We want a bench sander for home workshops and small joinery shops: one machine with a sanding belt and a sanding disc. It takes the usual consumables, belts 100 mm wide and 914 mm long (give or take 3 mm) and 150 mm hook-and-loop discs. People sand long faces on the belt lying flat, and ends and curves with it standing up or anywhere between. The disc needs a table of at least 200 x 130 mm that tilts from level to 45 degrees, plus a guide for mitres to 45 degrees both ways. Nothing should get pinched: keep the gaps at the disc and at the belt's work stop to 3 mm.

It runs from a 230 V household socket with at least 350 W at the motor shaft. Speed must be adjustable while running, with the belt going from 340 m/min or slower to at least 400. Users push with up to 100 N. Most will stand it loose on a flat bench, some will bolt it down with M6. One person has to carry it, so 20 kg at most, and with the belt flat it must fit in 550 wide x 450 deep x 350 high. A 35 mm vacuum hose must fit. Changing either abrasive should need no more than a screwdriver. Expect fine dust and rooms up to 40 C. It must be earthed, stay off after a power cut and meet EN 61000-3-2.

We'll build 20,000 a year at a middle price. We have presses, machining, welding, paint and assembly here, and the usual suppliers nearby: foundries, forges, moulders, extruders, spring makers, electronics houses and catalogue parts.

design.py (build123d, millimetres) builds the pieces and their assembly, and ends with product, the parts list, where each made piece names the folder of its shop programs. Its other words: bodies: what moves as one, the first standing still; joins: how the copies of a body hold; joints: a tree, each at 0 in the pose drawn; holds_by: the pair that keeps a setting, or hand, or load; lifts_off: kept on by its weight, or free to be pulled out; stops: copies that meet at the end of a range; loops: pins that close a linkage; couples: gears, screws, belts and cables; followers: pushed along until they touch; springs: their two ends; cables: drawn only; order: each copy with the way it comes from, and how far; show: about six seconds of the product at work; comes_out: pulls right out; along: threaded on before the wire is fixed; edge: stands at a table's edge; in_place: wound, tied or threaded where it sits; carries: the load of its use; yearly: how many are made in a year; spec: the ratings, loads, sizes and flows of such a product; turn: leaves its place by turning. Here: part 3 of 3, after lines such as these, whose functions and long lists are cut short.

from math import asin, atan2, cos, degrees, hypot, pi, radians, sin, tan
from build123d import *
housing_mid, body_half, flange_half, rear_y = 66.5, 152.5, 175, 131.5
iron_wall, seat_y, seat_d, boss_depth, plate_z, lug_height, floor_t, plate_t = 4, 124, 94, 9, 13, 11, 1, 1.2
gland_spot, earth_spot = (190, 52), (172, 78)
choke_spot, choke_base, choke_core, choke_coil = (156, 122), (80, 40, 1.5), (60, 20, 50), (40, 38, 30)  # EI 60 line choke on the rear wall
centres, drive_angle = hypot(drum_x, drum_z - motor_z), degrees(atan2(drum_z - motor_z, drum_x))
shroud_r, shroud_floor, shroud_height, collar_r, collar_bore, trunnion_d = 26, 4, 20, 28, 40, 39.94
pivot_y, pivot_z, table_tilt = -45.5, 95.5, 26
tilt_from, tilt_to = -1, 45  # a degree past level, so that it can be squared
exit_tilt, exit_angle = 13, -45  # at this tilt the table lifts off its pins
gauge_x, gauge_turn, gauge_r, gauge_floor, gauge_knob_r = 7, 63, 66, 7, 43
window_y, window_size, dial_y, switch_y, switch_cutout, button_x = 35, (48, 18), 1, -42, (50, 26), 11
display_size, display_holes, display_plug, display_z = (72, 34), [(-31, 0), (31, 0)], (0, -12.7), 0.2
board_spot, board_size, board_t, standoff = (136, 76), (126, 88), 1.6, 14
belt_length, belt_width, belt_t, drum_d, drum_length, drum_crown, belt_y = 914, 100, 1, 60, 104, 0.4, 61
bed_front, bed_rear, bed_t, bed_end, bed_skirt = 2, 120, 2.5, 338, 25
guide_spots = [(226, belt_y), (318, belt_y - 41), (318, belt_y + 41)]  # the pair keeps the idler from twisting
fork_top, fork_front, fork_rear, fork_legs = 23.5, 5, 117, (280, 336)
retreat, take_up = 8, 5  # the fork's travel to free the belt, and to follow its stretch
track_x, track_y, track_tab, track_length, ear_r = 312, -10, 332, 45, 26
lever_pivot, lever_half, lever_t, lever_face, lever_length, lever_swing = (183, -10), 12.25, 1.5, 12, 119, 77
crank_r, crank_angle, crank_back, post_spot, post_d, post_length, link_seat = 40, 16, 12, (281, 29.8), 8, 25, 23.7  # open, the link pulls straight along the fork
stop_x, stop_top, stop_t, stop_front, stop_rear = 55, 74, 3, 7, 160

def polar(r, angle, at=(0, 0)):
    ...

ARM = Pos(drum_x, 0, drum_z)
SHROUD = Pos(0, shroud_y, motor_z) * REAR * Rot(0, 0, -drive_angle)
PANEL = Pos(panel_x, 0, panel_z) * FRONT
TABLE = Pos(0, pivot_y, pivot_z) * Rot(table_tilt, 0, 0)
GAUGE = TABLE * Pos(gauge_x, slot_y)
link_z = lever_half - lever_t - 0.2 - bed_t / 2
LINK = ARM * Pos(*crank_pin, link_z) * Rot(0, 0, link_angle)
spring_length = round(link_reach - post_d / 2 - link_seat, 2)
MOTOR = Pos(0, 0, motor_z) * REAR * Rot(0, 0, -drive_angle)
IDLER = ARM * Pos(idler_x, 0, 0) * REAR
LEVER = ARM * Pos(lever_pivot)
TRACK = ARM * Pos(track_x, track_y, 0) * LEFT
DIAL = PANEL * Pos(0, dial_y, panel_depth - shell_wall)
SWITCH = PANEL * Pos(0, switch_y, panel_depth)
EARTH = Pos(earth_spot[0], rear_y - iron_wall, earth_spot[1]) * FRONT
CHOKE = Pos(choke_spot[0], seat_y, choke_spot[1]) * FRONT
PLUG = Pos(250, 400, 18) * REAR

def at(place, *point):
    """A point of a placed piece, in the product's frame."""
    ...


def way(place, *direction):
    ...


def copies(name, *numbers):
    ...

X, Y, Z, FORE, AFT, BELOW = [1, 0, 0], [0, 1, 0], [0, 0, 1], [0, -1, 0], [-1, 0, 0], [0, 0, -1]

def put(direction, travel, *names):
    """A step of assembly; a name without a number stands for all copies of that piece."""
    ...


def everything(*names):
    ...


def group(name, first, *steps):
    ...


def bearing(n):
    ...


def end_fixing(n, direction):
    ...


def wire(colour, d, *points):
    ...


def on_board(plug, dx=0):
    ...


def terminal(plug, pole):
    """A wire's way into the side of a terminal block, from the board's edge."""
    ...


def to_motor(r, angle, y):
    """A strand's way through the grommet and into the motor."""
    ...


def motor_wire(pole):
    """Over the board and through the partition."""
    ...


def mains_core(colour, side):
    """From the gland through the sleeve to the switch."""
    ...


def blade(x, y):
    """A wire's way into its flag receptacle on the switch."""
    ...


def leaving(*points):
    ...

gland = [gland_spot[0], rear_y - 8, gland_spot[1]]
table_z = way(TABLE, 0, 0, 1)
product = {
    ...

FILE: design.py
    "bodies": {
        "frame": ["Housing-1"],
        "rotor": everything("Motor shaft", "Backing disc", "Hook pad", "Abrasive disc", "Motor pulley", "End washer-1", "End washer-2", "End screw-1", "End screw-2"),
        "arm": everything("Bed", "Cup nut", "Tray nut", "Bed nut", "Guide stud", "Guide spacer", "Guide washer", "Guide nut", "Bearing cup", "Cup circlip", "Cup screw", "Bearing support", "Support screw", "Trunnion clip", "Side cover",
                          "Side cover screw", "Recess washer", "Recess screw", "Abrasive belt", "Tray", "Tray washer", "Tray screw", "Work stop", "Stop washer", "Stop screw", "Bearing outer ring-1", "Bearing outer ring-2", "Lever pin-1", "Lever clip-1"),
        "drum": everything("Drive shaft", "Drive drum", "Set screw", "Pulley spacer", "Drum pulley", "Bearing inner ring-1", "Bearing inner ring-2", "End washer-3", "End washer-4", "End screw-3", "End screw-4"),
        "fork": everything("Idler fork", "Post stud", "Spring post", "Post nut", "Tracking nut", "Tracking spring"),
        "lever": everything("Tension lever", "Lever pin-2", "Lever clip-2"),
        "link": everything("Link", "Link stop", "Tension spring"),
        "tracking wheel": everything("Tracking wheel", "Tracking bolt"),
        "axle": everything("Idler axle", "Shim", "Axle clip", "Bearing inner ring-3", "Bearing inner ring-4"),
        "idler": everything("Idler drum", "Bearing outer ring-3", "Bearing outer ring-4"),
        "table": everything("Table", "Right bracket", "Left bracket", "End plate", "Table screw", "Bracket screw"),
        "gauge": everything("Gauge bar", "Gauge pin", "Pointer", "Pointer screw", "Gauge knob", "Knob bolt-2", "Clamp washer-3"),
        "gauge head": ["Gauge head-1"],
        "dial": everything("Speed knob", "Knob ring", "Potentiometer shaft"),
        "start": ["Start button-1"],
        "stop": ["Stop button-1"],
    },

    "joins": [
        *[[pin, holder, "press"] for pins, holder in (
            (copies("Stop pin"), "Drive shroud-1"), (copies("Guide pin", 1, 2), "Disc guard-1"), (copies("Gauge pin"), "Gauge bar-1"), (copies("Speed knob"), "Potentiometer shaft-1"),
            (everything("Guide stud", "Cup nut", "Tray nut", "Bed nut"), "Bed-1"), (everything("Standoff"), "Bottom plate-1"), (copies("Bearing inner ring", 1, 2), "Drive shaft-1"),
            (copies("Bearing outer ring", 1), "Bearing cup-1"), (copies("Post stud"), "Idler fork-1"), (copies("Bearing outer ring", 3, 4), "Idler drum-1")) for pin in pins],
        *[[f"End screw-{n + 1}", shaft, "glue"] for n, shaft in enumerate(2 * ["Motor shaft-1"] + 2 * ["Drive shaft-1"])],  # thread locker
        *[[screw, "Drive drum-1", "glue"] for screw in everything("Set screw")],  # thread locker
        *[[foot, "Disc guard-1", "glue"] for foot in everything("Front foot")], ["Knob ring-1", "Speed knob-1", "clamp"],
        *[[clip, "Core sleeve-1", "clamp"] for clip in everything("Core clip")],
        ["Table knob-1", "Knob bolt-1", "overmould"], ["Gauge knob-1", "Knob bolt-2", "overmould"],
        ["Lock handle-1", "Handle bolt-1", "overmould"], ["Tracking wheel-1", "Tracking bolt-1", "overmould"],
        ["Hook pad-1", "Backing disc-1", "glue"], ["Power module-1", "Speed board-1", "solder"],  # the abrasive disc holds on the pad by its loops
        ["Display window-1", "Control panel-1", "glue"], ["Switch-1", "Control panel-1", "snap"], ["Tracking nut-1", "Idler fork-1", "weld"],
    ],

    "joints": [  # the clamp bolt, both knobs and the handle are drawn tight, without joints of their own
        {"name": "motor", "type": "hinge", "on": "frame", "moves": "rotor", "at": at(MOTOR, 0, 0, seat_y / 2), "axis": FORE},
        {"name": "arm tilt", "type": "hinge", "on": "frame", "moves": "arm", "at": at(SHROUD, centres, 0, shroud_height / 2), "axis": FORE, "range": [0, 90], "holds_by": ["Drive shroud-1", "Bearing support-1"]},
        {"name": "drum", "type": "hinge", "on": "arm", "moves": "drum", "at": at(ARM, 0, belt_y, 0), "axis": FORE},
        {"name": "idler slide", "type": "slide", "on": "arm", "moves": "fork", "at": at(ARM, guide_spots[1][0], belt_y, fork_top), "axis": X, "range": [-retreat, 0]},  # a stretched belt lets it run on by take_up
        {"name": "lever", "type": "hinge", "on": "arm", "moves": "lever", "at": at(LEVER, 0, 0, lever_half), "axis": Z, "range": [0, lever_swing]},
        {"name": "link", "type": "hinge", "on": "lever", "moves": "link", "at": at(LINK, 0, 0, 0), "axis": Z},
        {"name": "tracking", "type": "screw", "on": "fork", "moves": "tracking wheel", "at": at(ARM, track_tab + bed_t + 2, track_y, 0), "axis": X, "pitch": 0.8, "range": [-720, 720], "holds_by": ["Tracking spring-1", "Tracking wheel-1"]},  # the axle's slot ends its travel; outward the wheel can turn on idly
        {"name": "axle skew", "type": "hinge", "on": "fork", "moves": "axle", "at": at(IDLER, 0, 0, fork_rear - bed_t / 2), "axis": Z, "range": [-0.75, 0.75]},
        {"name": "idler", "type": "hinge", "on": "axle", "moves": "idler", "at": at(IDLER, 0, 0, belt_y), "axis": FORE},
        {"name": "table tilt", "type": "hinge", "on": "frame", "moves": "table", "at": at(TABLE, 0, 0, 0), "axis": X, "range": [tilt_from - table_tilt, tilt_to - table_tilt], "holds_by": ["Right bracket-1", "Disc guard-1"]},
        {"name": "gauge slide", "type": "slide", "on": "table", "moves": "gauge", "at": at(GAUGE, 0, 0, 0), "axis": X, "range": [-100, 40], "lifts_off": True, "comes_out": True},
        {"name": "mitre", "type": "hinge", "on": "gauge", "moves": "gauge head", "at": at(GAUGE, 0, 0, 0), "axis": table_z, "range": [0, 2 * gauge_turn], "holds_by": ["Gauge head-1", "Gauge bar-1"]},
        {"name": "speed", "type": "hinge", "on": "frame", "moves": "dial", "at": at(DIAL, 0, 0, 0), "axis": Y, "range": [-135, 135], "holds_by": ["Potentiometer-1", "Potentiometer shaft-1"]},
        {"name": "start", "type": "slide", "on": "frame", "moves": "start", "at": at(SWITCH, button_x, 0, 3), "axis": Y, "range": [0, 2]},
        {"name": "stop", "type": "slide", "on": "frame", "moves": "stop", "at": at(SWITCH, -button_x, 0, 3), "axis": Y, "range": [0, 2]},
    ],
    "stops": [
        {"joint": "arm tilt", "at": 0, "between": ["Tray-1", "Arm rest-1"]}, {"joint": "arm tilt", "at": 90, "between": ["Bearing support-1", "Stop pin-1"]},
        {"joint": "lever", "at": 0, "between": ["Tension lever-1", "Bed-1"]}, {"joint": "lever", "at": lever_swing, "between": ["Tension lever-1", "Bed-1"]},  # open, the fork's stop shares the hand's force
        {"joint": "idler slide", "at": -retreat, "between": ["Idler fork-1", "Guide spacer-1"]}, {"joint": "idler slide", "at": 0, "between": ["Idler drum-1", "Abrasive belt-1"]},
        {"joint": "table tilt", "at": tilt_from - table_tilt, "between": ["Right bracket-1", "Guide pin-1"]}, {"joint": "table tilt", "at": tilt_to - table_tilt, "between": ["Left bracket-1", "Guide pin-2"]},
        {"joint": "mitre", "at": 0, "between": ["Gauge head-1", "Knob bolt-2"]}, {"joint": "mitre", "at": 2 * gauge_turn, "between": ["Gauge head-1", "Knob bolt-2"]},
    ],

    "loops": [{"between": ["link", "fork"], "type": "slot", "at": at(ARM, *post_spot, link_z), "axis": Z, "along": way(LINK, 1, 0, 0)}],
    "couples": [
        {"follows": "drum", "drive": "motor", "between": ["Drum pulley-1", "Motor pulley-1"], "belt": "Drive belt-1"},
        {"follows": "idler", "drive": "drum", "between": ["Idler drum-1", "Drive drum-1"], "belt": "Abrasive belt-1"},
    ],
    "followers": [
        {"joint": "idler slide", "between": ["Spring post-1", "Link stop-1"], "toward": 1},
        {"joint": "axle skew", "between": ["Idler axle-1", "Tracking bolt-1"], "toward": -1},
    ],
    "springs": [
        {"copy": "Tension spring-1", "from": ["link", at(LINK, link_seat, 0, 0)], "to": ["fork", at(LINK, link_seat + spring_length, 0, 0)]},
        {"copy": "Tracking spring-1", "from": ["tracking wheel", at(TRACK, 0, 0, -3)], "to": ["fork", at(ARM, track_tab, track_y, 0)]},
    ],
    "cables": [
        wire("black", 6.5, ([gland_spot[0], rear_y + 25, gland_spot[1]], Y), ([205, 200, 44], [0.3, 1, -0.2]), ([205, 270, 47], Y), (at(PLUG, 0, 0, 0), Y)),
        mains_core("brown", -1), mains_core("blue", 1),
        wire("green", 2.4, (gland, FORE), (at(EARTH, 4, 0, 1.5), Y)),
        wire("green", 2.4, (at(EARTH, 0, -4, 1.5), FORE), ([206, 85, 66], FORE), *terminal("mains", 1)),
        *[wire(colour, 2.4, *leaving(blade(-12, y)), ([162, 41, 60 + y], X), ([195, 48 - y / 2, 60 + y], X), *terminal("mains", pole)) for colour, y, pole in (("brown", 6, -1), ("blue", -6, 0))],
        *[wire("blue", 2.4, (at(CHOKE, 16, -choke_coil[1] / 2, 24 - 4 * side), BELOW), ([182, 100 + 4 * side, 62], BELOW), *terminal("choke", side / 2)) for side in (-1, 1)],
        *[motor_wire(pole) for pole in (-1, 0, 1)],
        *[wire("white", 1.2, *leaving(on_board("cut-out", 1.25 * side)), ([78 + side, 45, 48], FORE), *to_motor(2.3, 60 * side, 21 + side)) for side in (-1, 1)],  # the motor's thermal cut-out
        *[wire("grey", 1.2, *leaving(on_board("dial", 2.5 * k)), (at(DIAL, 7 * k, -19, -3), Z)) for k in (-1, 0, 1)],
        wire("grey", 3, *leaving(on_board("display")), (at(PANEL, 0, window_y + display_plug[1], display_z - board_t), FORE)),
    ],
    "order": [
        {"put": ["Housing-1"]},
        put(Y, 30, "Cord gland"), {"put": ["Gland nut-1"], "path": [[0, -30, 0], [0, 0, -80]]}, put(FORE, 150, "Earth washer"), put(FORE, 150, "Earth tag"), put(FORE, 150, "Earth screw"), put(Y, 30, "Plug"),
        put(BELOW, 100, "Core clip"), {"put": ["Core sleeve-1"], "in_place": "threaded"}, put(BELOW, 100, "Clip screw"), put(FORE, 150, "Line choke", "Choke coil"), put(FORE, 150, "Choke washer"), put(FORE, 150, "Choke screw"),
        put(FORE, 200, "Motor", "Motor shaft"),
        group("shroud", "Drive shroud", put(FORE, 30, "Stop pin")), put(Y, 60, "@shroud"), put(Y, 60, "Shroud washer"), put(Y, 60, "Motor screw"),
        group("guard", "Disc guard", put(X, 20, "Guide pin-1"), put(AFT, 20, "Guide pin-2"), put(BELOW, 20, "Front foot")), put(FORE, 60, "@guard"), put(FORE, 60, "Guard washer"), put(FORE, 60, "Guard screw"),
        put(FORE, 40, "Backing disc"), *end_fixing(1, FORE), put(FORE, 20, "Hook pad"), put(FORE, 20, "Abrasive disc"), put(FORE, 20, "Disc cover"), put(FORE, 20, "Disc cover washer"), put(FORE, 20, "Disc cover screw"),
        put(Z, 30, "Arm rest"), put(Z, 30, "Rest screw"),
        group("arm", "Bed",
              put(Y, 20, "Cup nut"), put(FORE, 20, "Tray nut", "Bed nut"), put(Z, 30, "Guide stud"), put(BELOW, 60, "Guide spacer"),
              put(AFT, 70, "Drive drum"), group("shaft", "Drive shaft", put(Y, 70, *bearing(2))), put(Y, 200, "@shaft"), put(X, 350, "Set screw"),
              group("cup", "Bearing cup", put(Y, 20, *bearing(1)), put(Y, 20, "Cup circlip")),  # the inner ring is pressed on through the cup's hole
              put(FORE, 30, "@cup"), put(FORE, 30, "Cup screw"), *end_fixing(4, FORE),
              group("fork", "Idler fork",
                    put(X, 10, "Tracking nut"), put(Z, 40, "Post stud"),
                    group("idler", "Idler drum", put(FORE, 20, *bearing(3)), put(Y, 20, *bearing(4))),
                    put(X, 70, "@idler"), put(X, 50, "Shim"), put(Y, 150, "Idler axle"), put(AFT, 15, "Axle clip"),
                    group("tracking wheel", "Tracking bolt", put(AFT, 20, "Tracking wheel"), put(X, 50, "Tracking spring")), put(AFT, 60, "@tracking wheel")),
              put(BELOW, 80, "@fork"), put(BELOW, 60, "Guide washer"), put(BELOW, 60, "Guide nut"),
              group("link", "Link", put(way(LINK, 1, 0, 0), 90, "Tension spring"), put(Z, 20, "Link stop")),
              put(BELOW, 70, "@link") | {"turn": {"at": at(ARM, *post_spot, link_z), "axis": Z, "angle": -13}},
              put(BELOW, 60, "Spring post"), put(BELOW, 40, "Post nut"), put(FORE, 40, "Tension lever"), put(Z, 30, "Lever pin-1"), put(X, 12, "Lever clip-1"),
              {"put": ["Lever pin-2"], "path": [[0, 0, -9], [0, -40, 0]]}, put(FORE, 30, "Lever clip-2"),
              put(FORE, 40, "Side cover"), put(Y, 140, "Side cover screw"), put(FORE, 40, "Recess washer"), put(FORE, 40, "Recess screw"),
              put(Y, 70, "Bearing support"), put(Y, 60, "Support screw"), put(Y, 60, "Pulley spacer")),
        put(FORE, 250, "@arm"), put(Y, 40, "Trunnion clip"), put(way(SHROUD, 0, 1, 0), 20, "Clamp nut"), put(way(SHROUD, 0, -1, 0), 20, "Collar washer"), put(way(SHROUD, 0, -1, 0), 50, "Clamp bolt"),
        put(Y, 30, "Motor pulley"), put(Y, 30, "Drive belt"), put(Y, 30, "Drum pulley"), *end_fixing(2, Y), *end_fixing(3, Y),
        put(Y, 60, "Shroud screw"),  # once the shroud is slid out to tension the belt; the motor stays in its bore
        put(Y, 40, "Drive cover"), put(Y, 50, "Drive cover screw"),
        group("panel", "Control panel",
              put(Y, 20, "Display window"), put(Y, 20, "Display board"), put(Y, 20, "Display screw"),
              put(Y, 40, "Potentiometer", "Potentiometer shaft"), put(FORE, 30, "Potentiometer nut"),
              group("speed knob", "Speed knob", put(Y, 20, "Knob ring")), put(FORE, 30, "@speed knob"),
              put(FORE, 60, "Switch", "Stop button", "Start button")),
        put(FORE, 60, "@panel"), put(FORE, 20, "Panel screw"),
        group("bottom", "Bottom plate", put(BELOW, 20, "Standoff"), put(Z, 20, "Heat sink"), put(BELOW, 20, "Sink washer"), put(BELOW, 20, "Sink screw"),
              group("inverter", "Speed board", put(BELOW, 20, "Power module")), put(Z, 20, "@inverter"), put(Z, 20, "Module screw"), put(Z, 20, "Board screw")),
        put(BELOW, 30, "Grommet"), put(BELOW, 80, "@bottom"), put(BELOW, 20, "Plate washer"), put(BELOW, 20, "Plate screw"), put(BELOW, 30, "Foot"), put(BELOW, 40, "Foot screw"),
        put(FORE, 170, "Abrasive belt"), put(X, 400, "Tray"), put(Y, 30, "Tray washer"), put(Y, 30, "Tray screw"),
        put(AFT, 60, "Dust hood"), put(AFT, 60, "Hood washer"), put(AFT, 60, "Hood screw"),
        put(Z, 60, "Work stop"), put(Y, 60, "Stop washer"), put(Y, 60, "Stop screw"),
        group("table", "Table",
              put(AFT, 20, "End plate"), put(AFT, 20, *copies("Table screw", 4, 5, 6)),
              put(way(TABLE, 0, 0, -1), 50, "Left bracket"), put(way(TABLE, 0, 0, -1), 30, "Bracket screw"),
              put(X, 20, "Right bracket"), put(X, 30, *copies("Table screw", 1, 2, 3))),
        {"put": ["@table"], "turn": {"at": at(TABLE, 0, 0, 0), "axis": X, "angle": exit_tilt - table_tilt}, "path": [[0, *polar(-30, exit_angle)], [0, -120, 0]]},
        group("table knob", "Knob bolt-1", put(X, 30, "Table knob"), put(AFT, 20, "Clamp washer-1")), {"put": ["@table knob"], "path": [[16, 0, 0], [0, -120, 0]]},
        group("handle", "Handle bolt", put(AFT, 40, "Lock handle"), put(X, 70, "Clamp washer-2"), put(X, 70, "Handle sleeve")), put(AFT, 90, "@handle"),
        group("gauge", "Gauge bar",
              put(table_z, 20, "Gauge pin"), put(table_z, 30, "Gauge head"), put(table_z, 20, "Pointer"), put(table_z, 20, "Pointer screw"),
              group("gauge knob", "Knob bolt-2", put(table_z, 30, "Gauge knob"), put(way(TABLE, 0, 0, -1), 20, "Clamp washer-3")), put(table_z, 50, "@gauge knob")),
        put(table_z, 40, "@gauge"),
    ],
    "show": [
        *[{"move": {"lever": angle}, "seconds": 0.4} for angle in (60, lever_swing, 60, 0)],
        {"move": {"table tilt": -table_tilt, "mitre": gauge_turn}, "seconds": 0.8},
        {"move": {"start": 2}, "seconds": 0.2}, {"move": {"start": 0}, "seconds": 0.2}, {"light": True, "seconds": 0.2},
        {"move": {"motor": 1440, "speed": 120, "gauge slide": -70}, "seconds": 2, "steady": True},
        {"move": {"stop": 2}, "seconds": 0.2}, {"move": {"stop": 0}, "seconds": 0.2}, {"light": False, "seconds": 0.1},
        {"move": {"arm tilt": 90}, "seconds": 1},
    ],
    "edge": [0, -1, 60],  # at full tilt the table reaches below the feet
    "carries": [{"on": ["Table-1"], "newtons": 100}, {"on": ["Bed-1"], "newtons": 100}],
    "spec": {
        "volts": 230, "watts": 400, "grams": 17150, "size": [470, None, 306],
        "work": [{"drive": "lever", "by": "hand", "out": "idler slide", "travel": retreat}],
        "loads": [{"on": "Work stop-1", "newtons": 100, "way": AFT, "at": at(ARM, stop_x, belt_y, 45)}, {"joint": "motor", "newton_metres": 1.3}, {"joint": "lever", "newtons": 80}],
    },
}
